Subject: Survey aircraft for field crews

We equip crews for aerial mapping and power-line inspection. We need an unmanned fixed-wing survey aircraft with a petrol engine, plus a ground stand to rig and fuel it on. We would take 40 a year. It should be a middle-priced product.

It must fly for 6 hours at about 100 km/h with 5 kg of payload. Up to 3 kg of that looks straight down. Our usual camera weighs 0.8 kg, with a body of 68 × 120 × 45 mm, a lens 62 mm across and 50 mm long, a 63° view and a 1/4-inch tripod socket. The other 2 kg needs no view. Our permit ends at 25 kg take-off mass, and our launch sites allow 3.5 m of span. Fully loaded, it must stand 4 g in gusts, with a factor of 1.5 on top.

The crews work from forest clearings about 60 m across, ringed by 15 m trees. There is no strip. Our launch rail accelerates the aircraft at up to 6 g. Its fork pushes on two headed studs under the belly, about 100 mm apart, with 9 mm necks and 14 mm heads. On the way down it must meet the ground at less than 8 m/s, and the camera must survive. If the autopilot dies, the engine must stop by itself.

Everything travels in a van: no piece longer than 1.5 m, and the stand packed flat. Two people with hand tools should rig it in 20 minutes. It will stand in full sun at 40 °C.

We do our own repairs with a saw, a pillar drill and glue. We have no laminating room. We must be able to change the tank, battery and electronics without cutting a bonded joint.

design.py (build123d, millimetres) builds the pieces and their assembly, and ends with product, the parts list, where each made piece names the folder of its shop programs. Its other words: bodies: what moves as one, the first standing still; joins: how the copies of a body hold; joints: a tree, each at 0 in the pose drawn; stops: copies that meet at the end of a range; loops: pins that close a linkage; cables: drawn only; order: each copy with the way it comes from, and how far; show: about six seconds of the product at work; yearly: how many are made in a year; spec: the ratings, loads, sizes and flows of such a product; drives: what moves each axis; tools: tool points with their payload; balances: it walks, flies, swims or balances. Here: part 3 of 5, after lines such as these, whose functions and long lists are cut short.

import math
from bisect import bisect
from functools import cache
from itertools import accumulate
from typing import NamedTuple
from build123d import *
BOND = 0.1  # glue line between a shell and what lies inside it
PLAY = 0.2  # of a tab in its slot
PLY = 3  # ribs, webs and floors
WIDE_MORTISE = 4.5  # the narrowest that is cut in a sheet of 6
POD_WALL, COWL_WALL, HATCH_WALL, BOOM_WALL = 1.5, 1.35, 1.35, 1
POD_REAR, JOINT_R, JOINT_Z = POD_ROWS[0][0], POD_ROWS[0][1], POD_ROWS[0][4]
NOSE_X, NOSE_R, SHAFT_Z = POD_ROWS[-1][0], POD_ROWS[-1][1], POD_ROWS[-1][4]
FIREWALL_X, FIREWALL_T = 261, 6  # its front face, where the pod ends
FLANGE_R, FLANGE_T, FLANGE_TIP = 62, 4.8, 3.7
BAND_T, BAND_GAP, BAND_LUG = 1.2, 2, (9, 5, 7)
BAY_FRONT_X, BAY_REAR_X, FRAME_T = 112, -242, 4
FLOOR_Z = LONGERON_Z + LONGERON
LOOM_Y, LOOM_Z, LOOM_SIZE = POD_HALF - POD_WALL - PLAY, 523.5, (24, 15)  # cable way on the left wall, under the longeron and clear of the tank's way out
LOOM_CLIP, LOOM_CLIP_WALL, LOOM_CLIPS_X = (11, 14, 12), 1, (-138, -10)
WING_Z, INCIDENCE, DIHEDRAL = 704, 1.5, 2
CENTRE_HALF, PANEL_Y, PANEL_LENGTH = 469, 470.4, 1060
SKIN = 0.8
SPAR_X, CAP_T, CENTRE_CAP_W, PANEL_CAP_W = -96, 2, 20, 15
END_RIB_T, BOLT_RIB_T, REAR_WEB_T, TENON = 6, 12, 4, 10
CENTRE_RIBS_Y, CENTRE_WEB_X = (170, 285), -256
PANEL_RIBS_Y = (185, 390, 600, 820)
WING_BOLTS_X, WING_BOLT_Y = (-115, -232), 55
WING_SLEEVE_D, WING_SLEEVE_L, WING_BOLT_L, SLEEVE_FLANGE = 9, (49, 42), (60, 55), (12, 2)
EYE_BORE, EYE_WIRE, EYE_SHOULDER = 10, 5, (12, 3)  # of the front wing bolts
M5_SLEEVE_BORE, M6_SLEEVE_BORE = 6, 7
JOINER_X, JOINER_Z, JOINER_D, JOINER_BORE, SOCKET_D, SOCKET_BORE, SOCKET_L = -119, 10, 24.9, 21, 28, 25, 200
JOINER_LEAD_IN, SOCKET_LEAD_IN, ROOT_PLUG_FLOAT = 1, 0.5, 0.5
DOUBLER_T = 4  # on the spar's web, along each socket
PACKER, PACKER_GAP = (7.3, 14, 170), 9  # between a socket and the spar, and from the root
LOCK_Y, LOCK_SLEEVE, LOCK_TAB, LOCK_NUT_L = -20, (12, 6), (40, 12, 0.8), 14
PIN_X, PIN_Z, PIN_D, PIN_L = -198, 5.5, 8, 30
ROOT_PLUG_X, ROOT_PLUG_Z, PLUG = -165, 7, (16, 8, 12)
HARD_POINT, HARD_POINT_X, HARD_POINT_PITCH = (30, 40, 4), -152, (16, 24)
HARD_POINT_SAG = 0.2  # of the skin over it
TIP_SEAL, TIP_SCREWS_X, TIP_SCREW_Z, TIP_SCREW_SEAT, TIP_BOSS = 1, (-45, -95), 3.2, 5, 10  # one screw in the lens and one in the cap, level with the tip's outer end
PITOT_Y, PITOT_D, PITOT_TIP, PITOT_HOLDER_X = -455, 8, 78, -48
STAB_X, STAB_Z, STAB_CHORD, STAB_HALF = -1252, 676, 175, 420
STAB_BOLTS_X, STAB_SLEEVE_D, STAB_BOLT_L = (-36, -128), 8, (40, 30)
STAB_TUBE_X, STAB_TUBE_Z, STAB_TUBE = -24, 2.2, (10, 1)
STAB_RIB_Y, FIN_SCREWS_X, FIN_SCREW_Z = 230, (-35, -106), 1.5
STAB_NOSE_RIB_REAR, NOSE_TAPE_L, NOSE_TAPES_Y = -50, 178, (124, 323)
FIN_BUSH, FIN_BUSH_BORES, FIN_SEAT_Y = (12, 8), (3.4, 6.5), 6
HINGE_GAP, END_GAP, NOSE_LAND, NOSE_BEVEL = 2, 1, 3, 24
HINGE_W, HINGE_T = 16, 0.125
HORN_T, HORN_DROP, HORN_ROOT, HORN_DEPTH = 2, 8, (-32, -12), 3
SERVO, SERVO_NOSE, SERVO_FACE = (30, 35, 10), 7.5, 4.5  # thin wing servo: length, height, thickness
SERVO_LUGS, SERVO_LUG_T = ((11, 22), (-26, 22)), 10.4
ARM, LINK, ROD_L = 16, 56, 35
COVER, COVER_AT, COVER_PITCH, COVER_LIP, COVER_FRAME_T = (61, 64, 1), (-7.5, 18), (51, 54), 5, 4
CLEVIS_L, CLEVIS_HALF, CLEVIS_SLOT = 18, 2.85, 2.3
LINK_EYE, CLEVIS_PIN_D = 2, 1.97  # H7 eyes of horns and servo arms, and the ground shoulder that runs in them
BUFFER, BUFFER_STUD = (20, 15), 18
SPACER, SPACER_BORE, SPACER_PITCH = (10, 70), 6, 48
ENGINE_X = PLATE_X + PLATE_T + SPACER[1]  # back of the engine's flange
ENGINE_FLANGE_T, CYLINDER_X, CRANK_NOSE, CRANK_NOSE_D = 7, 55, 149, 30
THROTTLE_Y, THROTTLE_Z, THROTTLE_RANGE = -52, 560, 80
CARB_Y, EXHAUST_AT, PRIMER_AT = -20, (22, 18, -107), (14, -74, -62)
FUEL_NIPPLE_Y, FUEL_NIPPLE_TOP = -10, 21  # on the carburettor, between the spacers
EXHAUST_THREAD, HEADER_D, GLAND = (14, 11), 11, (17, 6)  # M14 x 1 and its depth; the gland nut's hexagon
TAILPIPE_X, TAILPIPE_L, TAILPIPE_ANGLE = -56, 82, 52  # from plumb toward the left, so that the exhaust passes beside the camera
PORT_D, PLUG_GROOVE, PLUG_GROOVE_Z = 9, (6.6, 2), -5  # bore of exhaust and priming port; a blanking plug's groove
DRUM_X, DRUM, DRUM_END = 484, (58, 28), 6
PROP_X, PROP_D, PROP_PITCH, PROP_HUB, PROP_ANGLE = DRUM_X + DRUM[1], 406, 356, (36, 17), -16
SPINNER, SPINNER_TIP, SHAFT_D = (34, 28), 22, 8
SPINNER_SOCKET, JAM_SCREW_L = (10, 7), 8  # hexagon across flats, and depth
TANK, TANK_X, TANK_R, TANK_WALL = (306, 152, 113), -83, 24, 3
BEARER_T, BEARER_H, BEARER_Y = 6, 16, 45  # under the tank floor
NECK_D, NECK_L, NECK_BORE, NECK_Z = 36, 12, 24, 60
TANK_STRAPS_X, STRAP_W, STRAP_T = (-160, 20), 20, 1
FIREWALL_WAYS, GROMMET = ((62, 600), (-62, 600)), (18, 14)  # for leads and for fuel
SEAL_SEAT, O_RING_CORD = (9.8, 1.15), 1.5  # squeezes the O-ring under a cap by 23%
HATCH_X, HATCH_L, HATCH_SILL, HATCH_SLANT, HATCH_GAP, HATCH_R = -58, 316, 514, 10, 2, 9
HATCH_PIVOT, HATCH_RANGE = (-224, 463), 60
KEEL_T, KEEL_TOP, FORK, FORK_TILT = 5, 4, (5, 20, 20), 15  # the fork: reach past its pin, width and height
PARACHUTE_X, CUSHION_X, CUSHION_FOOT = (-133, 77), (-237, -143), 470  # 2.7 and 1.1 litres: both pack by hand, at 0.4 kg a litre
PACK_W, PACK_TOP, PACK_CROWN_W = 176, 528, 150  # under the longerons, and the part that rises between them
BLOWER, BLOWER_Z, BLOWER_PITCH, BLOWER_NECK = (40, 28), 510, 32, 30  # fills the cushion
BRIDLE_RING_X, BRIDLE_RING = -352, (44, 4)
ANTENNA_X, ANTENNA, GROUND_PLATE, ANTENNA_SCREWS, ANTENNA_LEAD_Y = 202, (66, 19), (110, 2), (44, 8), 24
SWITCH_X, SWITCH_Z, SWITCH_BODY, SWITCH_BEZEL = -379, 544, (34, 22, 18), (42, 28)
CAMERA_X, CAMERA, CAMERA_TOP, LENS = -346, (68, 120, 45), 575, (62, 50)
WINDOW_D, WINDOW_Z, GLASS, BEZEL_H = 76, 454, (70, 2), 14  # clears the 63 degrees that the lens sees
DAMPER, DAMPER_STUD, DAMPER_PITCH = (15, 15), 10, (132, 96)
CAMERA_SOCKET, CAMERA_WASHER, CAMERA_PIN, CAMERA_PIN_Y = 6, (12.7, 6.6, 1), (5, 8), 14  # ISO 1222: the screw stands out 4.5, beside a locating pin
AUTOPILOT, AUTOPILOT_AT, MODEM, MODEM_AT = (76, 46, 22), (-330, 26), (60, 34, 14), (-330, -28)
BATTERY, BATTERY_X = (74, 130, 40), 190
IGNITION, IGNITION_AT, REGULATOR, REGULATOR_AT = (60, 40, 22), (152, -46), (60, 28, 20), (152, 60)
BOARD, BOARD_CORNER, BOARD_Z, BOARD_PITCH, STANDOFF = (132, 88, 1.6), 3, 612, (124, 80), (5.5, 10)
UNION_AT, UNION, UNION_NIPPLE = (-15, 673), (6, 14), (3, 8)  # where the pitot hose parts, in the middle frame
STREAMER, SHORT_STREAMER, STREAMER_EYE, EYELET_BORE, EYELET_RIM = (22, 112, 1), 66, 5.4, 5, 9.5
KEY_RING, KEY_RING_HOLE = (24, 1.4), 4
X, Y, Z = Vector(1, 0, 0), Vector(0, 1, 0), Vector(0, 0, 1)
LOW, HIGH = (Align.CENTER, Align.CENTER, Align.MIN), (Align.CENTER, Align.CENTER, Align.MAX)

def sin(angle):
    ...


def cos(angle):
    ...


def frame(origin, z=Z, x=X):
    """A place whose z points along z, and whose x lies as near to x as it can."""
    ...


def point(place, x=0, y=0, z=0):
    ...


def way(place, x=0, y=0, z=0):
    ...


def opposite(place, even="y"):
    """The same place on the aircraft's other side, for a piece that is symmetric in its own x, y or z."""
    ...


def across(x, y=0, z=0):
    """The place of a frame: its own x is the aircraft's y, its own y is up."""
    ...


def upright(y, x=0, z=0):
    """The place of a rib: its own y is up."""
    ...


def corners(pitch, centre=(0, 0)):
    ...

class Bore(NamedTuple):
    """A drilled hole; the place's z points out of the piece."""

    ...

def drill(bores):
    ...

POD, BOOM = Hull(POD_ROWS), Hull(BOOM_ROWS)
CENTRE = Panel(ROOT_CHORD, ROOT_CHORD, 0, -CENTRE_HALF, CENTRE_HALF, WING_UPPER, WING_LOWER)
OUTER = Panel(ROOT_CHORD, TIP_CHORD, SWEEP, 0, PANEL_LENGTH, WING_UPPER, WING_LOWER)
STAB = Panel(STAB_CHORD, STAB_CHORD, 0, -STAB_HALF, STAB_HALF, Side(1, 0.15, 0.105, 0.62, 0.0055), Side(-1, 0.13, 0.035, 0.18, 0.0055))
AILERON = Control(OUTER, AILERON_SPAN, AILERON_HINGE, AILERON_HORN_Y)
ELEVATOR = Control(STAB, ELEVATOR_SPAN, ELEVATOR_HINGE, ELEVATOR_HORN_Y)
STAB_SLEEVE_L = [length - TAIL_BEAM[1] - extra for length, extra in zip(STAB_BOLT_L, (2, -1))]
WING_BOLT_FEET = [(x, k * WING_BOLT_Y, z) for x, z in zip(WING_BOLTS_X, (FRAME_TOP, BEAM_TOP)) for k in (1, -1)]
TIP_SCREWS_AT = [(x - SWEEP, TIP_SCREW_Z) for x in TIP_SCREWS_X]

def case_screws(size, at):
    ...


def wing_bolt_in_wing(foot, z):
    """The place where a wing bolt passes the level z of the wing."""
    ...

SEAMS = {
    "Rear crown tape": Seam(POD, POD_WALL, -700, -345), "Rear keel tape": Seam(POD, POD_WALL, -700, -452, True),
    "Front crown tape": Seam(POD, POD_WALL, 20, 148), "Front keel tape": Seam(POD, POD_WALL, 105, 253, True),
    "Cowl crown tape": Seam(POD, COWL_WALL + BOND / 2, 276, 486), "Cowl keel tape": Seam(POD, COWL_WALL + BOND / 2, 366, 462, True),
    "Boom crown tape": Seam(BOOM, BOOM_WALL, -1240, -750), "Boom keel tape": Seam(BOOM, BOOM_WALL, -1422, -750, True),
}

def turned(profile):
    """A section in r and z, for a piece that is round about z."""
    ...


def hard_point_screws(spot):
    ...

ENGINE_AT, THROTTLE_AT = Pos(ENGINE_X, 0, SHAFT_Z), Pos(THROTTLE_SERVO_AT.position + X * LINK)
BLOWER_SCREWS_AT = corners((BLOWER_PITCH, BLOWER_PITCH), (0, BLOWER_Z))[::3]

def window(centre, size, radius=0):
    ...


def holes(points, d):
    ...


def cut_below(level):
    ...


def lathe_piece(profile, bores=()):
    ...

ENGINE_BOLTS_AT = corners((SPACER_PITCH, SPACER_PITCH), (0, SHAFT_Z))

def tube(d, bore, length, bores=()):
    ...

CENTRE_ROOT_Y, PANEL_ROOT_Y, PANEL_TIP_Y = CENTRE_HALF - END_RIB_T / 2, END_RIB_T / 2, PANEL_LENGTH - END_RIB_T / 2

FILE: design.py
SPAR_SPAN = {CENTRE: (END_RIB_T - CENTRE_HALF, CENTRE_HALF - END_RIB_T), OUTER: (END_RIB_T, PANEL_LENGTH - END_RIB_T)}
CAP_W = {CENTRE: CENTRE_CAP_W, OUTER: PANEL_CAP_W}
SPAR_RIBS = {CENTRE: sorted((k * y, t) for y, t in ((WING_BOLT_Y, BOLT_RIB_T), *((y, PLY) for y in CENTRE_RIBS_Y)) for k in (1, -1)), OUTER: [(y, PLY) for y in PANEL_RIBS_Y]}
LEAD_SHARE, HOSE_SHARE, LAMP_SHARE = 0.55, 0.19, 0.17  # where ribs are pierced


def cap_face(panel, side, y, inner=False):
    (a, b), levels = SPAR_SPAN[panel], [panel.cap_level(side, end, CAP_W[panel]) for end in SPAR_SPAN[panel]]
    return levels[0] + (levels[1] - levels[0]) * (y - a) / (b - a) - side.sign * CAP_T * inner


def spar_middle(panel, y):
    return (cap_face(panel, panel.upper, y) + cap_face(panel, panel.lower, y)) / 2


def in_centre(x, z, y):
    """Where a line along the outer panel passes the centre section at y."""
    return x, z / cos(DIHEDRAL) + (y - PANEL_Y) * sin(DIHEDRAL) / cos(DIHEDRAL)


def web_front(control, y):
    return control.hinge_x(y) + HINGE_GAP / 2 + REAR_WEB_T + BOND


def pierce(panel, y, share, part):
    x = panel.x(share, y)
    holes([(x, panel.middle(x, y))], round(panel.depth(x, y) * part))


def spar_joint(panel, y):
    """Notches for the caps, and a cross lap for the web."""
    for side in (panel.upper, panel.lower):
        window((SPAR_X, cap_face(panel, side, y, True) + side.sign * (5 - BOND)), (CAP_W[panel] + PLAY, 10))
    window((SPAR_X, spar_middle(panel, y) - 20 + BOND), (PLY + PLAY, 40))


def rib_face(panel, y, thick, rear, socket=None):
    with BuildSketch() as face:
        add(panel.outline(y + thick / 2, rear))
        spar_joint(panel, y)
        pierce(panel, y, HOSE_SHARE, 0.58)
        pierce(panel, y, LEAD_SHARE, 0.55)
        if socket:
            holes([socket], SOCKET_D + 0.3)
        elif thick == PLY:
            pierce(panel, y, 0.42, 0.58)
    return face.face()


def flat_piece(face, thick, bores=()):
    with BuildPart() as piece:
        extrude(face, amount=thick / 2, both=True)
        drill(bores)
    return piece.part


CENTRE_RIB_REAR = CENTRE_WEB_X + REAR_WEB_T / 2 + BOND
BOLT_RIB_BORES = [Bore(upright(WING_BOLT_Y).inverse() * wing_bolt_in_wing(foot, 30), WING_SLEEVE_D + 0.1, 50) for foot in WING_BOLT_FEET[::2]]


def bolt_rib_face():
    return rib_face(CENTRE, WING_BOLT_Y, BOLT_RIB_T, CENTRE_RIB_REAR)


def make_bolt_rib():
    return flat_piece(bolt_rib_face(), BOLT_RIB_T, BOLT_RIB_BORES)


def make_centre_rib():
    return flat_piece(rib_face(CENTRE, CENTRE_RIBS_Y[1], PLY, CENTRE_RIB_REAR, in_centre(JOINER_X, JOINER_Z, CENTRE_RIBS_Y[1])), PLY)


def panel_rib(k):
    y = PANEL_RIBS_Y[k]
    return flat_piece(rib_face(OUTER, y, PLY, web_front(AILERON, y + PLY / 2), (JOINER_X, JOINER_Z) if y < SOCKET_L else None), PLY)


def make_socket_rib():
    return panel_rib(0)


def make_servo_rib():
    return panel_rib(1)


def make_middle_rib():
    return panel_rib(2)


def make_outer_rib():
    return panel_rib(3)


def end_rib(panel, y, at=None):
    """With a mortise for the spar. A root rib takes the socket, the incidence pin and the plug, each where at puts it."""
    with BuildPart() as rib:
        with BuildSketch():
            add(panel.outline(y + END_RIB_T / 2, panel.x(0.92, y)))
            window((SPAR_X + (WIDE_MORTISE - PLY - PLAY) / 2, spar_middle(panel, y)), (WIDE_MORTISE, TENON + PLAY))
            if at:
                tilt = 0.2 * (panel is CENTRE)
                holes([at(JOINER_X, JOINER_Z)], SOCKET_D + 0.3)
                holes([at(PIN_X, PIN_Z)], PIN_D + 0.1 + tilt)
                window(at(ROOT_PLUG_X, ROOT_PLUG_Z), (PLUG[0] + PLAY, PLUG[1] + PLAY + tilt))
                pierce(panel, y, 0.235, 0.45)
            else:
                holes([(panel.x(LAMP_SHARE, y), panel.middle(panel.x(LAMP_SHARE, y), y))], 4.8)  # passes the sockets on the lamp's lead
                pierce(panel, y, LEAD_SHARE, 0.5)
        extrude(amount=END_RIB_T / 2, both=True)
    return rib.part


def make_centre_root_rib():
    return end_rib(CENTRE, CENTRE_ROOT_Y, lambda x, z: in_centre(x, z, CENTRE_ROOT_Y))


def make_panel_root_rib():
    return end_rib(OUTER, PANEL_ROOT_Y, lambda x, z: (x, z))


TIP_RIB_BORES = [Bore(Pos(x, z, END_RIB_T / 2), 3, END_RIB_T, True) for x, z in TIP_SCREWS_AT]


def make_tip_rib():
    """Takes the screws of the wing tip."""
    with BuildPart() as rib:
        add(end_rib(OUTER, PANEL_TIP_Y))
        drill(TIP_RIB_BORES)
    return rib.part


def make_tip_seal():
    """Covers the end of the wing under cap and lens, and grips the lamp's rim."""
    with BuildSketch() as face:
        add(OUTER.outline(PANEL_LENGTH, OUTER.x(1, PANEL_LENGTH), 0))
        holes(TIP_SCREWS_AT, 3.4)
        holes([(LAMP_AT.position.X, LAMP_AT.position.Z)], 5.6)
    return flat_piece(face.face(), TIP_SEAL)


JOINT_BAY = {CENTRE: (CENTRE_RIBS_Y[1] + PLY / 2, SPAR_SPAN[CENTRE][1]), OUTER: (SPAR_SPAN[OUTER][0], PANEL_RIBS_Y[0] - PLY / 2)}  # along a socket


def web_holes(panel):
    stops = [SPAR_SPAN[panel][0], *(y for y, _ in SPAR_RIBS[panel]), SPAR_SPAN[panel][1]]
    spots = [a + (b - a) * (k + 0.5) / n for a, b in zip(stops, stops[1:]) for n in [round((b - a) / 60)] for k in range(n)]
    return [y for y in spots if not JOINT_BAY[panel][0] < abs(y) < JOINT_BAY[panel][1]]


def between_caps(panel, a, b):
    Polygon(*[(y, cap_face(panel, side, y, True) - side.sign * BOND / 2) for side, y in ((panel.lower, a), (panel.lower, b), (panel.upper, b), (panel.upper, a))], align=None)


def spar_web(panel):
    a, b = SPAR_SPAN[panel]
    with BuildPart() as web:
        with BuildSketch():
            between_caps(panel, a, b)
            with Locations((a, spar_middle(panel, a)), (b, spar_middle(panel, b))):
                Rectangle(2 * END_RIB_T - 1, TENON)
            for y, thick in SPAR_RIBS[panel]:
                window((y, spar_middle(panel, y) + 20), (thick + PLAY, 40))
            for y in web_holes(panel):
                holes([(y, spar_middle(panel, y))], round(panel.depth(SPAR_X, y) * 0.3))
        extrude(amount=PLY / 2, both=True)
    return web.part


def make_centre_spar_web():
    return spar_web(CENTRE)


def make_panel_spar_web():
    return spar_web(OUTER)


def spar_doubler(panel):
    """The joiner's moment passes between socket and caps as shear in this bay."""
    with BuildPart() as doubler:
        with BuildSketch():
            between_caps(panel, JOINT_BAY[panel][0] + PLAY, JOINT_BAY[panel][1] - PLAY)
        extrude(amount=DOUBLER_T / 2, both=True)
    return doubler.part


def make_centre_doubler():
    return spar_doubler(CENTRE)


def make_panel_doubler():
    return spar_doubler(OUTER)


def cap_length(panel):
    return SPAR_SPAN[panel][1] - SPAR_SPAN[panel][0] - PLAY


def spar_cap(panel):
    with BuildPart() as cap:
        Box(cap_length(panel), CAP_W[panel], CAP_T)
    return cap.part


def make_centre_spar_cap():
    return spar_cap(CENTRE)


def make_panel_spar_cap():
    return spar_cap(OUTER)


def cap_place(panel, side):
    a, b = (Vector(SPAR_X, y, cap_face(panel, side, y) - side.sign * CAP_T / 2) for y in SPAR_SPAN[panel])
    return frame((a + b) / 2, X.cross(b - a), b - a)


REAR_WEB_ENDS = {  # the ends of each web's rear face
    CENTRE: [Vector(CENTRE_WEB_X - REAR_WEB_T / 2, y) for y in SPAR_SPAN[CENTRE]],
    OUTER: [Vector(AILERON.hinge_x(y) + HINGE_GAP / 2, y) for y in (END_RIB_T + 0.3, PANEL_LENGTH - END_RIB_T - 0.05)],
    STAB: [Vector(ELEVATOR.hinge_x(y) + HINGE_GAP / 2, y) for y in (BOLT_RIB_T / 2, STAB_HALF - END_RIB_T)],
}


def rear_web(panel):
    a, b = REAR_WEB_ENDS[panel]
    with BuildPart() as web:
        with BuildSketch():
            Polygon(*[((p - a).length, panel.z(side, p.X, p.Y, SKIN + BOND / 2)) for side, p in ((panel.lower, a), (panel.lower, b), (panel.upper, b), (panel.upper, a))], align=None)
        extrude(amount=REAR_WEB_T / 2, both=True)
    return web.part


def rear_web_place(panel):
    a, b = REAR_WEB_ENDS[panel]
    return frame(a, (b - a).cross(Z), b - a) * Pos(0, 0, REAR_WEB_T / 2)


def make_centre_rear_web():
    return rear_web(CENTRE)


def make_panel_rear_web():
    return rear_web(OUTER)


def make_stabilizer_rear_web():
    return rear_web(STAB)


def lock_bore(y, d, radius):
    return Bore(frame((0, radius, y), Y), d, 4)


SOCKET_START = 1.8  # the centre sockets begin so far inboard of the panel's root
LOCK_SOCKET_BORE = lock_bore(SOCKET_L + SOCKET_START + LOCK_Y, M5_SLEEVE_BORE, SOCKET_D / 2)
JOINER_BORE_AT = lock_bore(SOCKET_L + LOCK_Y, 5.3, JOINER_D / 2)
JOINER_NUT_R = JOINER_BORE / 2 - 0.05
JOINER_NUT_PROFILE = [(0, -LOCK_NUT_L / 2), (JOINER_NUT_R - 0.5, -LOCK_NUT_L / 2), (JOINER_NUT_R, 0.5 - LOCK_NUT_L / 2), (JOINER_NUT_R, LOCK_NUT_L / 2 - 0.5),
                      (JOINER_NUT_R - 0.5, LOCK_NUT_L / 2), (0, LOCK_NUT_L / 2)]
JOINER_NUT_BORE = Bore(frame((0, JOINER_NUT_R, 0), Y), 5, 2 * JOINER_NUT_R, True)


def make_centre_socket():
    with BuildPart() as socket:
        add(tube(SOCKET_D, SOCKET_BORE, SOCKET_L))
        chamfer(socket.edges().group_by(Axis.Z)[-1].sort_by(SortBy.RADIUS)[0], SOCKET_LEAD_IN)
        drill([LOCK_SOCKET_BORE])
    return socket.part


def make_panel_socket():
    return tube(SOCKET_D, SOCKET_BORE, SOCKET_L)


def make_socket_packer():
    """Bedded in thickened epoxy, it hands the socket's load to the spar's web."""
    with BuildPart() as packer:
        Box(*PACKER, align=LOW)
    return packer.part


def make_joiner():
    with BuildPart() as joiner:
        add(tube(JOINER_D, JOINER_BORE, 2 * SOCKET_L))
        chamfer(joiner.edges().group_by(Axis.Z)[0].sort_by(SortBy.RADIUS)[-1], JOINER_LEAD_IN)
        drill([JOINER_BORE_AT])
    return joiner.part


def make_joiner_nut():
    return lathe_piece(JOINER_NUT_PROFILE, [JOINER_NUT_BORE])


def make_lock_sleeve():
    return tube(LOCK_SLEEVE[0], M5_SLEEVE_BORE, LOCK_SLEEVE[1])

def make_lock_tab():
    with BuildPart() as tab:
        with BuildSketch():
            with Locations((LOCK_TAB[1] / 2 - LOCK_TAB[0] / 2, 0)):
                SlotOverall(*LOCK_TAB[:2])
            Circle(2.7, mode=Mode.SUBTRACT)
        extrude(amount=LOCK_TAB[2])
    return tab.part


def wing_sleeve_profile(length):
    """Bonded through a rib; the bolt clamps it to the pod, and its flange keeps the wing on should the bond fail."""
    (flange, thick), r = SLEEVE_FLANGE, WING_SLEEVE_D / 2
    return [(M6_SLEEVE_BORE / 2, 0), (r - 0.3, 0), (r, 0.3), (r, length - thick), (flange / 2, length - thick), (flange / 2, length), (M6_SLEEVE_BORE / 2, length)]


def make_front_wing_sleeve():
    return lathe_piece(wing_sleeve_profile(WING_SLEEVE_L[0]))


def make_rear_wing_sleeve():
    return lathe_piece(wing_sleeve_profile(WING_SLEEVE_L[1]))


def make_front_tail_sleeve():
    return tube(STAB_SLEEVE_D, M5_SLEEVE_BORE, STAB_SLEEVE_L[0])


def make_rear_tail_sleeve():
    return tube(STAB_SLEEVE_D, M5_SLEEVE_BORE, STAB_SLEEVE_L[1])


HARD_POINT_BORES = [Bore(Pos(x, y, HARD_POINT[2]), 2, HARD_POINT[2], True) for x, y in corners(HARD_POINT_PITCH)]
COVER_FRAME_BORES = [Bore(Pos(x, y, COVER_FRAME_T / 2), 2, COVER_FRAME_T, True) for x, y in corners(COVER_PITCH, COVER_AT)]


def make_hard_point():
    """Backs the skin beside the wing joint."""
    with BuildPart() as plate:
        with BuildSketch():
            RectangleRounded(*HARD_POINT[:2], 4)
        extrude(amount=HARD_POINT[2])
        drill(HARD_POINT_BORES)
    return plate.part


def make_pitot_holder():
    with BuildPart() as holder:
        with BuildSketch():
            with Locations((SPAR_SPAN[CENTRE][0] - PITOT_Y, 3)):
                Rectangle(20, 24, align=(Align.MIN, Align.CENTER))
            Circle(PITOT_D / 2 + 0.05, mode=Mode.SUBTRACT)
        extrude(amount=END_RIB_T / 2, both=True)
    return holder.part


def stab_rib_face(rear, lead=True):
    with BuildSketch() as face:
        add(STAB.outline(0, rear, SKIN + 0.16))
        holes([(STAB_TUBE_X, STAB_TUBE_Z)], STAB_TUBE[0] + 0.1)
        if lead:
            with Locations((-70, STAB.middle(-70, 0))):
                SlotOverall(40, 9, mode=Mode.SUBTRACT)
    return face.face()


STAB_RIB_BORES = [Bore(frame((x, 14, 0), Y), STAB_SLEEVE_D + 0.1, 24) for x in STAB_BOLTS_X]
STAB_TIP_BORES = [Bore(Pos(x, FIN_SCREW_Z, END_RIB_T / 2), 3, END_RIB_T, True) for x in FIN_SCREWS_X]
STAB_CENTRE_REAR, STAB_TIP_REAR = -146, -140


def make_stabilizer_centre_rib():
    return flat_piece(stab_rib_face(STAB_CENTRE_REAR), BOLT_RIB_T, STAB_RIB_BORES)


def make_stabilizer_nose_rib():
    """One on each side of the centre rib, over the seat."""
    with BuildPart() as rib:
        extrude(stab_rib_face(STAB_CENTRE_REAR, lead=False), amount=BOLT_RIB_T / 2, both=True)
        split(bisect_by=Plane.YZ.offset(STAB_NOSE_RIB_REAR))
    return rib.part


def make_stabilizer_rib():
    return flat_piece(stab_rib_face(web_front(ELEVATOR, 0)), PLY)


def make_stabilizer_tip_rib():
    return flat_piece(stab_rib_face(STAB_TIP_REAR), END_RIB_T, STAB_TIP_BORES)


FIN_BUSH_PROFILE = [(FIN_BUSH_BORES[0] / 2, 0), (FIN_BUSH[0] / 2 - 0.4, 0), (FIN_BUSH[0] / 2, 0.4), (FIN_BUSH[0] / 2, FIN_BUSH[1] - 0.4), (FIN_BUSH[0] / 2 - 0.4, FIN_BUSH[1]),
                    (FIN_BUSH_BORES[1] / 2, FIN_BUSH[1]), (FIN_BUSH_BORES[1] / 2, FIN_SEAT_Y), (FIN_BUSH_BORES[0] / 2, FIN_SEAT_Y)]


def make_fin_bush():
    """Bonded in a fin; the screw clamps it to the tip rib, and no wood."""
    return lathe_piece(FIN_BUSH_PROFILE)


def make_stabilizer_spar():
    return tube(STAB_TUBE[0], STAB_TUBE[0] - 2 * STAB_TUBE[1], 2 * STAB_HALF - 1)


def make_cover_frame():
    with BuildPart() as ring:
        with BuildSketch():
            with Locations(COVER_AT):
                RectangleRounded(COVER[0] + 2 * COVER_LIP, COVER[1] + 2 * COVER_LIP, 5)
            window(COVER_AT, (47, 50), 10)
        extrude(amount=COVER_FRAME_T / 2, both=True)
        drill(COVER_FRAME_BORES)
    return ring.part


def make_servo_cover():
    with BuildPart() as cover:
        with BuildSketch():
            with Locations(COVER_AT):
                RectangleRounded(*COVER[:2], 2)
            window((0, 0), (22, HORN_T + 1.6), 1.5)
            holes([*corners(COVER_PITCH, COVER_AT), *SERVO_LUGS], 2.4)
        extrude(amount=COVER[2] / 2, both=True)
    return cover.part


HORN_EYE = Bore(Pos(0, -HORN_DROP, HORN_T / 2), LINK_EYE, HORN_T)


def make_horn():
    """Its root is bonded in a slot; its reamed eye lies under the hinge."""
    rear, front = HORN_ROOT
    with BuildPart() as horn:
        with BuildSketch() as face:
            Polygon((rear, -2), (-1, -HORN_DROP - 3.2), (3.2, -HORN_DROP - 3.2), (3.2, -HORN_DROP + 3.2), (front, -0.5), (front, HORN_DEPTH + 3), (rear, HORN_DEPTH), align=None)
            fillet(face.vertices().group_by(Axis.X)[-1], 2.8)
        extrude(amount=HORN_T / 2, both=True)
        drill([HORN_EYE])
    return horn.part


def hinge_strip(control):
    """Joins a control surface to the upper skin: polyester film, stiff enough to carry the pushrod's thrust across the gap."""
    with BuildPart() as strip:
        with Locations((0, control.length / 2, 0)):
            Box(HINGE_W, control.length - 4, HINGE_T, align=HIGH)
    return strip.part


def make_aileron_hinge():
    return hinge_strip(AILERON)


def make_elevator_hinge():
    return hinge_strip(ELEVATOR)


# ---------------------------------------------------------------- bought units


def rod_between(a, b, d):
    add(Solid.make_cylinder(d / 2, (Vector(b) - Vector(a)).length, Plane(a, z_dir=Vector(b) - Vector(a))))


def make_engine():
    """Four-stroke single of 40 cm3, cylinder down; the origin is the back of its flange, on the crankshaft."""
    throttle = THROTTLE_AT.position - ENGINE_AT.position
    with BuildPart() as engine:
        with BuildSketch(Plane.YZ):
            RectangleRounded(SPACER_PITCH + 14, SPACER_PITCH + 14, 7)
        extrude(amount=ENGINE_FLANGE_T)
        with BuildSketch():  # crankcase and nose
            Polygon((2, 0), (CRANK_NOSE, 0), (CRANK_NOSE, CRANK_NOSE_D / 2), (126, CRANK_NOSE_D / 2), (100, 21), (88, 28), (2, 28), align=None)
        revolve(axis=Axis.X)
        rod_between((CYLINDER_X, 0, -15), (CYLINDER_X, 0, -106), 46)
        with Locations(*[(CYLINDER_X, 0, -42 - 6 * k) for k in range(10)]):  # cooling fins
            Cylinder(32, 2)
        with BuildSketch(Plane.XY.offset(-116)):  # head
            with Locations((CYLINDER_X, 0)):
                RectangleRounded(50, 58, 12)
        extrude(amount=17)
        with BuildSketch(Plane.XY.offset(-126)):  # rocker covers
            with Locations(*[(CYLINDER_X + 12, k * 14) for k in (1, -1)]):
                SlotOverall(44, 15)
        extrude(amount=12)
        with Locations((98, 0, -22)):  # cam housing
            Box(22, 32, 22)
        for k in (1, -1):
            rod_between((98, k * 9, -28), (83, k * 14, -118), 6)
        rod_between((37, 0, -110), (37, 0, -134), 11)  # spark plug and cap
        rod_between((CYLINDER_X - 15, *EXHAUST_AT[1:]), EXHAUST_AT, 18)
        with Locations((throttle.X - 1, CARB_Y, throttle.Z)):  # carburettor
            Box(28, 28, 26)
        rod_between((-32, CARB_Y, throttle.Z), (14, CARB_Y, throttle.Z), 20)
        rod_between((10, CARB_Y, throttle.Z), (33, CARB_Y + 3, -108), 13)
        rod_between((throttle.X, CARB_Y, throttle.Z), (throttle.X, THROTTLE_Y + 4, throttle.Z), 11)
        for x in (-8, 5):  # mixture needles
            rod_between((throttle.X + x, CARB_Y, throttle.Z + 9), (throttle.X + x, CARB_Y - 22, throttle.Z + 9), 4)
        rod_between((throttle.X, FUEL_NIPPLE_Y, throttle.Z), (throttle.X, FUEL_NIPPLE_Y, throttle.Z + FUEL_NIPPLE_TOP), 3.5)
        rod_between((PRIMER_AT[0], CARB_Y, PRIMER_AT[2]), PRIMER_AT, 12)  # priming port
        with Locations((117, 0, 18)):  # Hall sensor
            Box(12, 10, 10)
        drill([Bore(frame((CRANK_NOSE, 0, 0), X), 12.1, 50), Bore(frame(EXHAUST_AT, -X), *EXHAUST_THREAD), Bore(frame(PRIMER_AT, -Y), PORT_D, 40),
               Bore(frame((throttle.X, THROTTLE_Y + 4, throttle.Z), -Y), 4.1, 14)])
        with Locations(*[across(0, y, z - SHAFT_Z) for y, z in ENGINE_BOLTS_AT]):
            Cylinder(2.5, ENGINE_FLANGE_T + 2, align=LOW, mode=Mode.SUBTRACT)
    return engine.part


SHAFT_END = PROP_HUB[1] + SPINNER[1] - SPINNER_SOCKET[1] - JAM_SCREW_L


def make_crankshaft():
    """The origin is the propeller's seat; M8 x 1.25 thread, knurled drive washer."""
    nose = ENGINE_X + CRANK_NOSE - PROP_X
    return lathe_piece([(0, nose - 49.8), (6, nose - 49.8), (6, nose + 0.2), (14, nose + 0.2), (14, -DRUM_END), (SHAFT_D / 2, -DRUM_END), (SHAFT_D / 2, SHAFT_END - 1),
                        (SHAFT_D / 2 - 1, SHAFT_END), (0, SHAFT_END)])


def lever(shaft, reach, hub, eye):
    """An arm toward -z on a shaft along y."""
    with BuildPart() as arm:
        with BuildSketch(Plane.XZ):
            Circle(4)
            with Locations((0, -ARM / 2)):
                SlotCenterToCenter(ARM, 5.6, rotation=90)
            with Locations((0, -ARM)):
                Circle(eye / 2, mode=Mode.SUBTRACT)
        extrude(amount=HORN_T / 2, both=True)
        rod_between((0, 0, 0), (0, hub, 0), 8)
        rod_between((0, -2, 0), (0, reach, 0), shaft)
    return arm.part


def make_throttle_lever():
    return lever(4, 17.8, 3.8, 2.1)


def make_servo_output():
    return lever(6, SERVO_FACE + 7.8, SERVO_FACE - 0.2, LINK_EYE)


def make_servo():
    """Lies flat; its output turns about y, and the origin is the middle of its arm's hub."""
    with BuildPart() as case:
        with Locations((SERVO_NOSE, SERVO_FACE, 0)):
            Box(*SERVO, align=(Align.MAX, Align.MIN, Align.CENTER))
        fillet(case.edges().filter_by(Axis.Y), 1)
        with BuildSketch():
            with Locations(*[(x - math.copysign(1, x), y) for x, y in SERVO_LUGS]):
                SlotOverall(9, 7)
        extrude(amount=SERVO_LUG_T / 2, both=True)
        with Locations(*SERVO_LUGS):
            Hole(1)
        drill([Bore(frame((0, SERVO_FACE, 0), -Y), 6.1, 8)])
    return case.part


def make_clevis():
    """Its pin runs along y through the origin, and the rod screws in along x."""
    with BuildPart() as clevis:
        with BuildSketch(Plane.XZ):
            Circle(2.6)
            Rectangle(10, 5.2, align=(Align.MIN, Align.CENTER))
        extrude(amount=CLEVIS_HALF, both=True)
        rod_between((9, 0, 0), (CLEVIS_L, 0, 0), 4.4)
        Box(16, CLEVIS_SLOT, 10, mode=Mode.SUBTRACT)
        drill([Bore(frame((0, -CLEVIS_HALF, 0), -Y), 2.1, CLEVIS_HALF), Bore(frame((0, CLEVIS_HALF, 0), Y), 2, CLEVIS_HALF), Bore(frame((CLEVIS_L, 0, 0), X), 2, 9)])
    return clevis.part


CLEVIS_SHOULDER, CLEVIS_SCREW_L = CLEVIS_HALF + CLEVIS_SLOT / 2, 6


def make_clevis_screw():
    """A shoulder screw: its ground shank reaches across the slot, and its thread holds in the far cheek."""
    with BuildPart() as pin:
        add(screw("cap", 2, CLEVIS_SCREW_L))
        with BuildSketch():
            Circle(LINK_EYE)
            Circle(CLEVIS_PIN_D / 2, mode=Mode.SUBTRACT)
        extrude(amount=-CLEVIS_SHOULDER, mode=Mode.SUBTRACT)
    return pin.part


def make_pushrod():
    with BuildPart() as rod:
        Cylinder(1, ROD_L, align=HIGH)
    return rod.part


def make_generator_stator():
    with BuildPart() as stator:
        with BuildSketch():
            Circle(DRUM[0] / 2 - 6)
            Circle(CRANK_NOSE_D / 2 + 0.02, mode=Mode.SUBTRACT)
            with PolarLocations(DRUM[0] / 2 - 6, 12):
                Rectangle(10, 3, mode=Mode.SUBTRACT)
        extrude(amount=ENGINE_X + CRANK_NOSE - DRUM_X)
    return stator.part


def make_generator_rotor():
    with BuildPart() as drum:
        Cylinder(DRUM[0] / 2, DRUM[1], align=LOW)
        chamfer(drum.edges().sort_by(Axis.Z)[-1], 2)
        Cylinder(DRUM[0] / 2 - 5.5, DRUM[1] - DRUM_END, align=LOW, mode=Mode.SUBTRACT)
        Hole(SHAFT_D / 2 + 0.02)
        with PolarLocations(19, 8):
            Hole(3)
    return drum.part


TAILPIPE = Vector(0, sin(TAILPIPE_ANGLE), -cos(TAILPIPE_ANGLE))
MUFFLER_OUTLET = X * TAILPIPE_X + TAILPIPE * TAILPIPE_L


def make_muffler():
    """The origin is the face of the exhaust port. It goes in without turning; the gland nut clamps its header's flare in the port."""
    d, depth = EXHAUST_THREAD
    with BuildPart() as muffler:
        rod_between((-22, 0, 0), (-72, 0, 0), 34)
        fillet(muffler.edges().filter_by(GeomType.CIRCLE), 6)
        rod_between((-24, 0, 0), (depth, 0, 0), HEADER_D)
        rod_between((depth - 1, 0, 0), (depth, 0, 0), d - 1.4)
        rod_between(X * TAILPIPE_X + TAILPIPE * 10, MUFFLER_OUTLET, 12)
        drill([Bore(frame((depth, 0, 0), X), HEADER_D - 1.5, depth - TAILPIPE_X + 6), Bore(frame(MUFFLER_OUTLET, TAILPIPE), PORT_D, TAILPIPE_L)])
    return muffler.part


def make_gland_nut():
    """Turns on the header; its thread runs along z from the face of the port."""
    with BuildPart() as gland:
        with BuildSketch(Plane.XY.offset(-1)):
            RegularPolygon(GLAND[0] / 2, 6, major_radius=False)
        extrude(amount=-GLAND[1])
        with Locations((0, 0, -1)):
            Cylinder(EXHAUST_THREAD[0] / 2, EXHAUST_THREAD[1], align=LOW)
        Hole(HEADER_D / 2 + BOND)
    return gland.part


def make_air_filter():
    with BuildPart() as foam:
        Cylinder(17, 28, align=HIGH)
        fillet(foam.edges().sort_by(Axis.Z)[0], 10)
        Cylinder(10, 7, align=HIGH, mode=Mode.SUBTRACT)
    return foam.part


def mount_plate(d, stud, length):
    """One end of a rubber mount, with its stud."""
    return lathe_piece([(0, 2), (d / 2 - 0.3, 2), (d / 2 - 0.3, 0), (stud / 2, 0), (stud / 2, 0.7 - length), (stud / 2 - 0.7, -length), (0, -length)])


def make_mount_plate():
    return mount_plate(BUFFER[0], 6, BUFFER_STUD)


def make_damper_plate():
    return mount_plate(DAMPER[0], 4, DAMPER_STUD)


def mount_rubber(d, height):
    with BuildPart() as rubber:
        Cylinder(d / 2, height - 4, align=LOW)
    return rubber.part


def make_mount_rubber():
    return mount_rubber(*BUFFER)


def make_grommet():
    r, t = GROMMET[0] / 2, FIREWALL_T / 2
    return lathe_piece([(GROMMET[1] / 2, -t - 1.5), (r + 1.2, -t - 1.5), (r + 1.2, -t), (r, -t), (r, t), (r + 1.2, t), (r + 1.2, t + 1.5), (GROMMET[1] / 2, t + 1.5)])


def make_loom_clip():
    """Its adhesive base lies on x = 0; the leads go in by the gap in its top."""
    with BuildPart() as clip:
        with BuildSketch():
            with Locations((-LOOM_CLIP[0] / 2, 0)):
                RectangleRounded(*LOOM_CLIP[:2], LOOM_CLIP_WALL)
                Rectangle(*(size - 2 * LOOM_CLIP_WALL for size in LOOM_CLIP[:2]), mode=Mode.SUBTRACT)
            window((-2 * LOOM_CLIP_WALL, LOOM_CLIP[1] / 2), (2 * LOOM_CLIP_WALL, 3 * LOOM_CLIP_WALL))
        extrude(amount=LOOM_CLIP[2] / 2, both=True)
    return clip.part


def make_damper():
    return mount_rubber(*DAMPER)


STOPPER_PIPES = ((0, -6), (5, 4), (-5, 4))  # feed, fill and vent


def make_tank_stopper():
    with BuildPart() as stopper:
        Cylinder(NECK_BORE / 2 + 1.4, 8, align=HIGH)  # as its screw would swell it
        Cylinder(NECK_D / 2 - 2, 3, align=LOW)
        with Locations(*STOPPER_PIPES):
            Cylinder(2, 22)
            Hole(1.5)
    return stopper.part


def strap(width, height, radius):
    """Round what stands on a floor, and under that floor."""
    with BuildPart() as band:
        with BuildSketch() as loop:
            with Locations((0, -PLY)):
                Rectangle(width, height + PLY, align=(Align.CENTER, Align.MIN))
            fillet(loop.vertices().group_by(Axis.Y)[-1], radius)
            inside = loop.face()
            offset(amount=STRAP_T)
            add(inside, mode=Mode.SUBTRACT)
        extrude(amount=STRAP_W / 2, both=True)
    return band.part


def make_tank_strap():
    return strap(TANK[1], TANK[2], TANK_R)


def make_battery_strap():
    return strap(BATTERY[0], BATTERY[2], 9)


def make_battery():
    with BuildPart() as pack:
        Box(*BATTERY, align=LOW)
        fillet(pack.edges().filter_by(Axis.Y), 9)
    return pack.part


def case(size):
    """Of a piece of equipment: two M3 holes below, a keyed socket in each end."""
    with BuildPart() as box:
        Box(*size, align=LOW)
        fillet(box.edges().filter_by(Axis.Z), 3)
        chamfer(box.edges().group_by(Axis.Z)[-1], 1)
        with Locations(*case_screws(size, (0, 0))):
            Hole(1.5, 7)
        with Locations(*[(k * size[0] / 2, 0, size[2] / 2) for k in (1, -1)]):
            Box(3, size[1] - 12, 6, mode=Mode.SUBTRACT)
    return box.part


def make_autopilot():
    return case(AUTOPILOT)


def make_modem():
    return case(MODEM)


def make_ignition():
    return case(IGNITION)


def make_regulator():
    return case(REGULATOR)


def make_camera():
    """Looks down; the origin is on the lens axis, at the back of the body."""
    with BuildPart() as camera:
        Box(*CAMERA, align=HIGH)
        fillet(camera.edges().filter_by(Axis.Z), 8)
        Cylinder(LENS[0] / 2, CAMERA[2] + LENS[1], align=HIGH)
        with Locations((0, 0, -CAMERA[2] - LENS[1])):
            Hole(LENS[0] / 2 - 8, 3)
        drill([Bore(frame((-CAMERA[0] / 2, 0, -CAMERA[2] / 2), -X), 6.35, CAMERA_SOCKET), Bore(frame((-CAMERA[0] / 2, CAMERA_PIN_Y, -CAMERA[2] / 2), -X), CAMERA_PIN[0] + PLAY, CAMERA_SOCKET)])
    return camera.part


BLOWER_HOLES_AT = [(-y, z - BLOWER_Z) for y, z in BLOWER_SCREWS_AT]


def make_blower():
    """Blows along -z; two M3 holes in that face."""
    side, depth = BLOWER
    with BuildPart() as blower:
        with BuildSketch():
            RectangleRounded(side, side, 3)
            Circle(side / 2 - 2, mode=Mode.SUBTRACT)
            Circle(side / 4)
            Rectangle(side, 2)
            Rectangle(2, side)
        extrude(amount=depth)
        with Locations(*BLOWER_HOLES_AT):
            Hole(1.5, 7)
    return blower.part


def make_hose_union():
    (d, length), (nipple, reach) = UNION, UNION_NIPPLE
    half = [(d / 2, length / 2), (nipple / 2, length / 2), (nipple / 2, length / 2 + reach), (nipple / 3, length / 2 + reach)]
    return lathe_piece(half + [(r, -z) for r, z in half[::-1]])


def make_eye_bolt():
    """The origin is under its shoulder; the eye lies in the plane of x and z."""
    with BuildPart() as bolt:
        Cylinder(3, WING_BOLT_L[0], align=HIGH)
        chamfer(bolt.edges().sort_by(Axis.Z)[0], 0.7)
        Cylinder(EYE_SHOULDER[0] / 2, EYE_SHOULDER[1], align=LOW)
        with Locations(upright(0, 0, EYE_SHOULDER[1] + (EYE_BORE + EYE_WIRE) / 2)):
            Torus((EYE_BORE + EYE_WIRE) / 2, EYE_WIRE / 2)
    return bolt.part


def make_window_glass():
    with BuildPart() as glass:
        Cylinder(GLASS[0] / 2, GLASS[1], align=HIGH)
    return glass.part


def make_antenna():
    with BuildPart() as dome:
        Cylinder(ANTENNA[0] / 2, ANTENNA[1], align=LOW)
        fillet(dome.edges().sort_by(Axis.Z)[-1], 8)
    return dome.part


def make_switch():
    with BuildPart() as switch:
        with BuildSketch():
            RectangleRounded(*SWITCH_BEZEL, 4)
        extrude(amount=3)
        with BuildSketch(Plane.XY.offset(1)):
            RectangleRounded(SWITCH_BODY[0] - 1, SWITCH_BODY[1], 3)
        extrude(amount=-SWITCH_BODY[2] - 1)
        with Locations((0, 0, -POD_WALL - 0.06)):  # spring tongues, close behind the shell
            Box(24, SWITCH_BODY[1] + 4, 3, align=HIGH)
        with Locations(*[Location((k * 8, 0, 3), (8, 0, 0)) for k in (1, -1)]):  # master and ignition
            Box(11, 17, 4)
    return switch.part


def key_shape(play=0):
    """Of a six-pin plug; one cut corner keys it."""
    w, h = PLUG[0] / 2 - 2 + play, PLUG[1] / 2 - 1.5 + play
    return Face(Wire.make_polygon([(-w, -h), (w, -h), (w, h - 1.5), (w - 1.5, h), (-w, h)]))


def make_plug():
    with BuildPart() as plug:
        Box(*PLUG, align=LOW)
        extrude(key_shape(0.02), amount=5, dir=-Z)
    return plug.part


def make_root_plug():
    """Finds its socket blind: its nose is tapered and its contacts float."""
    with BuildPart() as plug:
        Box(*PLUG, align=LOW)
        extrude(key_shape(-ROOT_PLUG_FLOAT), amount=5, dir=-Z)
        chamfer(plug.edges().group_by(Axis.Z)[0], 0.6)
    return plug.part


def make_socket():
    with BuildPart() as socket:
        Box(*PLUG, align=HIGH)
        extrude(key_shape(), amount=5.5, dir=-Z, mode=Mode.SUBTRACT)
    return socket.part


def make_pitot_tube():
    """The origin is at the wing's leading edge."""
    r, rear = PITOT_D / 2, PITOT_HOLDER_X - 5
    return lathe_piece([(1, rear - 5), (1.6, rear - 5), (1.6, rear), (r, rear), (r, PITOT_TIP - 10), (r - 1, PITOT_TIP - 3), (1.5, PITOT_TIP), (1, PITOT_TIP)])


def make_position_light():
    with BuildPart() as lamp:
        Cylinder(2.5, 8.6, align=LOW)
        fillet(lamp.edges().sort_by(Axis.Z)[-1], 2.4)
        Cylinder(2.9, 1, align=LOW)
        Box(3, 0.5, 4, align=HIGH)
    return lamp.part


BAND_SCREW_R = FLANGE_R + 4.5


def make_boom_band():
    """One half of a V-band clamp, on the side of its own y: a plain lug at one end and a tapped lug at the other."""
    lip, r = JOINT_R + 0.5, FLANGE_R + 0.3
    cone = lambda radius: FLANGE_T + (FLANGE_TIP - FLANGE_T) * (radius - JOINT_R) / (FLANGE_R - JOINT_R)
    half = [(r, cone(r)), (lip, cone(lip)), (lip, cone(lip) + BAND_T), (r + BAND_T, cone(r) + BAND_T - 0.4)]
    with BuildPart() as band:
        revolve(turned(half + [(radius, -z) for radius, z in half[::-1]]), Axis.Z)
        split(bisect_by=Plane.XZ.offset(-BAND_GAP / 2), keep=Keep.BOTTOM)
        with Locations(*[(k * (r + 0.1 + BAND_LUG[2] / 2), BAND_GAP / 2, 0) for k in (1, -1)]):
            Box(BAND_LUG[2], BAND_LUG[1], BAND_LUG[0], align=(Align.CENTER, Align.MIN, Align.CENTER))
        drill([Bore(frame((k * BAND_SCREW_R, BAND_GAP / 2 + BAND_LUG[1], 0), Y), d, BAND_LUG[1]) for k, d in ((1, 3.2), (-1, 3))])
    return band.part


def make_bridle_ring():
    with BuildPart() as ring:
        Torus(BRIDLE_RING[0] / 2, BRIDLE_RING[1] / 2)
    return ring.part


def make_key_ring():
    with BuildPart() as ring:
        Torus(KEY_RING[0] / 2, KEY_RING[1] / 2)
    return ring.part


def make_eyelet():
    """As set, with its washer: it squeezes the cloth."""
    r, rim, t = STREAMER_EYE / 2 + 0.1, EYELET_RIM / 2, STREAMER[2] / 2 - 0.15
    return lathe_piece([(EYELET_BORE / 2, -t - 0.4), (rim, -t - 0.4), (rim, -t), (r, -t), (r, t), (rim, t), (rim, t + 0.4), (EYELET_BORE / 2, t + 0.4)])


def pack_face(inset, top):
    """The bay's section: under the longerons and the loom, and between them up to that level, round the floor's bearers."""
    with BuildSketch() as face:
        with Locations((0, PACK_TOP)):
            RectangleRounded(PACK_W, PACK_W, 12, align=(Align.CENTER, Align.MAX))
        with Locations((0, top)):
            RectangleRounded(PACK_CROWN_W, 40, 6, align=(Align.CENTER, Align.MAX))
        window((LOOM_Y, LOOM_Z), LOOM_SIZE, 3)
        for k in (1, -1):
            window((k * BEARER_Y, FLOOR_Z), (BEARER_T + 4, 2 * BEARER_H + 4), 2)
        add(POD.outline(HATCH_X, inset), mode=Mode.INTERSECT)
    return face.face()


def make_parachute():
    """Folded cloth in its bag, as it lies in the hatch between the two formers."""
    with BuildPart() as bag:
        with BuildSketch():
            add(pack_face(POD_WALL, FLOOR_Z - 1.5 * STRAP_T))
            window((0, HATCH_PIVOT[1] - 10), (KEEL_T + 2, 20 + 2 * KEEL_TOP + 1))
        extrude(amount=PARACHUTE_X[1] - PARACHUTE_X[0])
    return bag.part


def make_landing_cushion():
    """Folded under the tank floor, to which its back is bonded. Once the hatch has gone, the blower fills it through its neck."""
    with BuildPart() as bag:
        with BuildSketch():
            add(pack_face(POD_WALL + 2, FLOOR_Z - BOND))
            cut_below(CUSHION_FOOT)
        extrude(amount=CUSHION_X[1] - CUSHION_X[0])
        with Locations((0, BLOWER_Z)):
            Cylinder(BLOWER_NECK / 2, CUSHION_X[0] - BAY_REAR_X + FRAME_T / 2 - PLAY, align=HIGH)
            Cylinder(BLOWER_NECK / 2 - 1, 20, mode=Mode.SUBTRACT)
        with Locations((0, FLOOR_Z, TANK_STRAPS_X[0] - CUSHION_X[0])):
            Box(PACK_W, 2 * STRAP_T + 1, STRAP_W + 2, mode=Mode.SUBTRACT)
        with Locations((0, HATCH_PIVOT[1], HATCH_PIVOT[0] - CUSHION_X[0])):
            Box(FORK[1] + 4, 2 * FORK[2] + 2, 3 * FORK[2] / 2, mode=Mode.SUBTRACT)
    return bag.part


# ---------------------------------------------------------------- standard fasteners


@cache
def screw(head, d, length):
    wide, high = {"cap": {2: (3.8, 2), 3: (5.5, 3), 4: (7, 4), 5: (8.5, 5), 6.35: (9.5, 6.35)}, "button": {3: (5.7, 1.65), 5: (9.5, 2.75), 6: (10.5, 3.3)},
                  "pan": {2: (4, 1.6), 3: (5.6, 2.4)}, "tapping": {2.2: (4.2, 1.8), 2.9: (5.5, 2.4), 3.5: (6.6, 2.9)}}[head][d]
    top, rim = {"cap": (0.45, 0.9), "button": (0.22, 0.2)}.get(head, (0.3, 0.45))
    tip = [(0, -length), (0.1 * d, -length), (d / 2, 0.8 * d - length)] if head == "tapping" else [(0, -length), (0.38 * d, -length), (d / 2, 0.12 * d - length)]
    with BuildPart() as piece:
        revolve(turned([*tip, (d / 2, 0), (wide / 2, 0), (wide / 2, rim * high), ((top + 0.5) / 2 * wide + 0.01, (0.75 + rim / 4) * high), (top * wide, high), (0, high)]), Axis.Z)
        with BuildSketch(Plane.XY.offset(high)):
            if head in ("cap", "button"):
                RegularPolygon((0.4 if head == "cap" else 0.32) * d, 6, major_radius=False)
            else:
                Rectangle(0.5 * wide, 0.13 * wide)
                Rectangle(0.13 * wide, 0.5 * wide)
        extrude(amount=-0.55 * high, mode=Mode.SUBTRACT)
    return piece.part


@cache
def nut(d):
    flats, body, high = {2: (4, 1.6, 1.6), 3: (5.5, 2.4, 4), 4: (7, 3.2, 5), 6: (10, 5.2, 7)}[d]
    with BuildPart() as piece:
        with BuildSketch():
            RegularPolygon(flats / 2, 6, major_radius=False)
        extrude(amount=body)
        Cylinder(0.46 * flats, high, align=LOW)
        Hole(d / 2)
    return piece.part


def set_screw(d, length):
    with BuildPart() as piece:
        revolve(turned([(0, -length), (0.425 * d, -length), (d / 2, 0.075 * d - length), (d / 2, 0), (0, 0)]), Axis.Z)
        with BuildSketch():
            RegularPolygon(d / 4, 6, major_radius=False)
        extrude(amount=-0.39 * length, mode=Mode.SUBTRACT)
    return piece.part


def make_standoff():
    with BuildPart() as standoff:
        Cylinder(0.59 * STANDOFF[0], STANDOFF[1], align=LOW)
        chamfer(standoff.edges().filter_by(GeomType.CIRCLE), 0.08 * STANDOFF[0])
        with BuildSketch():
            RegularPolygon(STANDOFF[0] / 2, 6, major_radius=False, rotation=30)
        extrude(amount=STANDOFF[1], mode=Mode.INTERSECT)
        Hole(1.5)
    return standoff.part


def o_ring(bore):
    with BuildPart() as ring:
        Torus((bore + O_RING_CORD) / 2, O_RING_CORD / 2)
    return ring.part


def dowel(d, length):
    return lathe_piece([(0, 0), (0.4 * d, 0), (d / 2, 0.1 * d), (d / 2, length - 0.1 * d), (0.4 * d, length), (0, length)])


# ---------------------------------------------------------------- where each copy lies, what holds it, and how it goes in

HERE = Location()
UPSIDE_DOWN = Rot(180, 0, 0)
PLACES, JOINS, BODIES, JOINTS, LOOPS, DRIVES = {}, [], {"airframe": []}, [], [], []


def put(name, *places):
    """Adds copies of a piece and gives their names."""
    PLACES.setdefault(name, []).extend(places)
    return [f"{name}-{len(PLACES[name]) - k}" for k in reversed(range(len(places)))]


def place_of(copy):
    name, _, number = copy.rpartition("-")
    return PLACES[name][int(number) - 1]


def join(kind, copies, *others):
    JOINS.extend([a, b, kind] for a in copies for other in others for b in other)


def step(copies, toward=Z, travel=80):
    return {"put": copies, "from": Vector(toward).normalized(), "travel": travel}


def endwise(copies, travel=30, sign=1):
    """Each goes in along its own z."""
    return [step([copy], way(place_of(copy), z=sign), travel) for copy in copies]


def tied(copies, how="tied"):
    return [{"put": [copy], "in_place": how} for copy in copies]


def group(name, steps, toward=Z, travel=150):
    return [{"group": name, "steps": steps}, step([f"@{name}"], toward, travel)]


def lifted(places, z):
    return [place * Pos(0, 0, z) for place in places]


def hinge(name, at, axis, on="airframe", **more):
    JOINTS.append({"name": name, "type": "hinge", "on": on, "moves": name, "at": at, "axis": axis, **more})


class Drive(NamedTuple):
    servo: list
    output: list
    screws: list
    rod: list
    nuts: list
    pins: list

    def mounting(self, toward):
        return [step(self.servo + self.output, toward, 40), *endwise(self.screws, 12)]

    def linking(self, *path):
        clevis, rod, far_clevis = ([copy] for copy in self.rod)
        along = way(place_of(clevis[0]), x=1)
        return [{"group": rod[0], "steps": [step(clevis), step(rod, along, 15), *(step([lock], along, 30) for lock in self.nuts), step(far_clevis, along, 15)]}, {"put": [f"@{rod[0]}"], "path": path}, *endwise(self.pins, 8)]


def servo_drive(name, case, output, screws, eye, rated):
    """A servo whose arm works the eye of the body of that name through a pushrod."""
    axis, pin = way(output, y=1), point(output, z=-ARM)
    ends = [frame(a, (b - a).cross(axis), b - a) for a, b in ((pin, eye), (eye, pin))]
    drive = Drive(put("Servo", case), put("Servo output", output), put("Servo screw", *screws),
                  [*put("Clevis", ends[0]), *put("Pushrod", frame(point(ends[0], x=(LINK - ROD_L) / 2), pin - eye)), *put("Clevis", ends[1])],
                  put("M2 nut", *(end * across(CLEVIS_L) for end in ends)), put("Clevis screw", *(frame(point(end, y=-CLEVIS_HALF), -axis) for end in ends)))
    BODIES.update({f"{name} servo": drive.output, f"{name} rod": drive.rod + drive.nuts + drive.pins})
    for clevis, screw in zip(drive.rod[::2], drive.pins):
        join("glue", [clevis], [screw])  # thread locker
    hinge(f"{name} servo", output.position, axis)
    hinge(f"{name} rod", pin, axis, f"{name} servo")
    LOOPS.append({"between": [f"{name} rod", name], "at": eye, "axis": axis})
    DRIVES.append({"joint": name, "by": drive.servo + drive.output, **rated})
    return drive


def servo_screws(case, thickness):
    """Through the plate under the servo."""
    return [case * Pos(x, y, -SERVO_LUG_T / 2 - thickness) * UPSIDE_DOWN for x, y in SERVO_LUGS]


def handed(base, hand):
    """Places in a left-hand assembly, or in its opposite."""
    return lambda place=HERE, even="y": base * place if hand > 0 else opposite(base * place, even)


HANDS = {1: "Left", -1: "Right"}
SERVO_RATED, SERVO_STALL, SERVO_SPEED = 0.37, 1.1, 400  # N m, and degrees a second under load
LINKAGE = {"aileron": 1.4, "elevator": 1, "throttle": 1}  # least turn of the servo to a turn of its load


def servo_rating(ratio):
    return {"rated": round(SERVO_RATED * ratio, 2), "peak": round(SERVO_STALL * ratio, 2), "speed": round(SERVO_SPEED / ratio)}


def fit_control(kind, control, base, hand, travel, upper, lower):
    """An aileron or elevator with its servo: the step before the skins are closed, and those after."""
    at, name = handed(base, hand), f"{HANDS[hand]} {kind}"
    up, body = way(at(), z=1), name.lower()
    surface, horn = put(name, at(control.top)), put("Horn", at(control.horn * Rot(90, 0, 0), "z"))
    strip = put(f"{kind.capitalize()} hinge", at(control.top, "x"))
    rim, cover = put("Cover frame", at(control.hatch * Pos(0, 0, COVER_FRAME_T / 2), "z")), put("Servo cover", at(control.hatch * Pos(0, 0, -COVER[2] / 2), "z"))
    screws = put("Cover screw", *(at(control.hatch * Pos(x, y, -COVER[2]) * UPSIDE_DOWN) for x, y in corners(COVER_PITCH, COVER_AT)))
    BODIES[body] = surface + horn
    ends = [at(Pos(control.hinge(y))).position for y in control.span]
    hinge(body, ends[0], (ends[1] - ends[0]).normalized() * hand, range=travel, flexes=strip[0])
    drive = servo_drive(body, at(control.servo, "z"), at(control.servo, "x"), [at(place) for place in servo_screws(control.servo, COVER[2])],
                        at(control.horn * Pos(0, 0, -HORN_DROP)).position, servo_rating(LINKAGE[kind]))
    join("glue", strip, surface, upper)
    join("glue", horn, surface)
    join("glue", rim, lower)
    inward = way(at(control.hatch), z=1)
    return step(rim, up, 40), [*group(body, [step(surface), step(horn, way(at(control.top), z=1), 25)], -X, 120), step(strip, up, 20),
                               *group(f"{body} servo", [step(cover), *drive.mounting(inward)], -inward, 50), *endwise(screws, 12), *drive.linking(inward * -25)]

def fit_tapes(part, shells):
    """Into the left half shell."""
    tapes = [put(name, HERE)[0] for name in SEAMS if name.startswith(part)]
    join("glue", tapes, shells)
    return step(tapes, -Y, 150)


def fit_hard_point(spot, skin):
    plate = put("Hard point", spot * Pos(0, 0, -SKIN - HARD_POINT_SAG - HARD_POINT[2]))
    join("glue", plate, skin)
    return [*endwise(plate, 20, -1), *endwise(put("Cover screw", *hard_point_screws(spot)), 12)]


def fit_spar(name, panel, at, skins, hands):
    """Gives the web, its doublers, the lower cap and the upper cap."""
    web, caps = put(f"{name} spar web", at(across(SPAR_X), "z")), put(f"{name} spar cap", *(at(cap_place(panel, side)) for side in (panel.lower, panel.upper)))
    doublers = put(f"{name} doubler", *(hand(across(SPAR_X + (PLY + DOUBLER_T + BOND) / 2), "z") for hand in hands))
    join("glue", web + doublers, caps)
    join("glue", web, doublers)
    JOINS.extend([cap, skin, "glue"] for cap, skin in zip(caps, skins))
    return web, doublers, caps[:1], caps[1:]


JOINER_AT = frame((JOINER_X, 0, JOINER_Z), Y, -X)
PACKER_AT = JOINER_AT * Pos(-(SOCKET_D + PACKER[0]) / 2 - BOND, 0, 0)
ROOT_PLUG_AT = frame((ROOT_PLUG_X, -0.5, ROOT_PLUG_Z), Y, X)
LAMP_X = OUTER.x(LAMP_SHARE, PANEL_TIP_Y)
LAMP_AT = frame((LAMP_X, PANEL_LENGTH, OUTER.middle(LAMP_X, PANEL_TIP_Y)), Y)
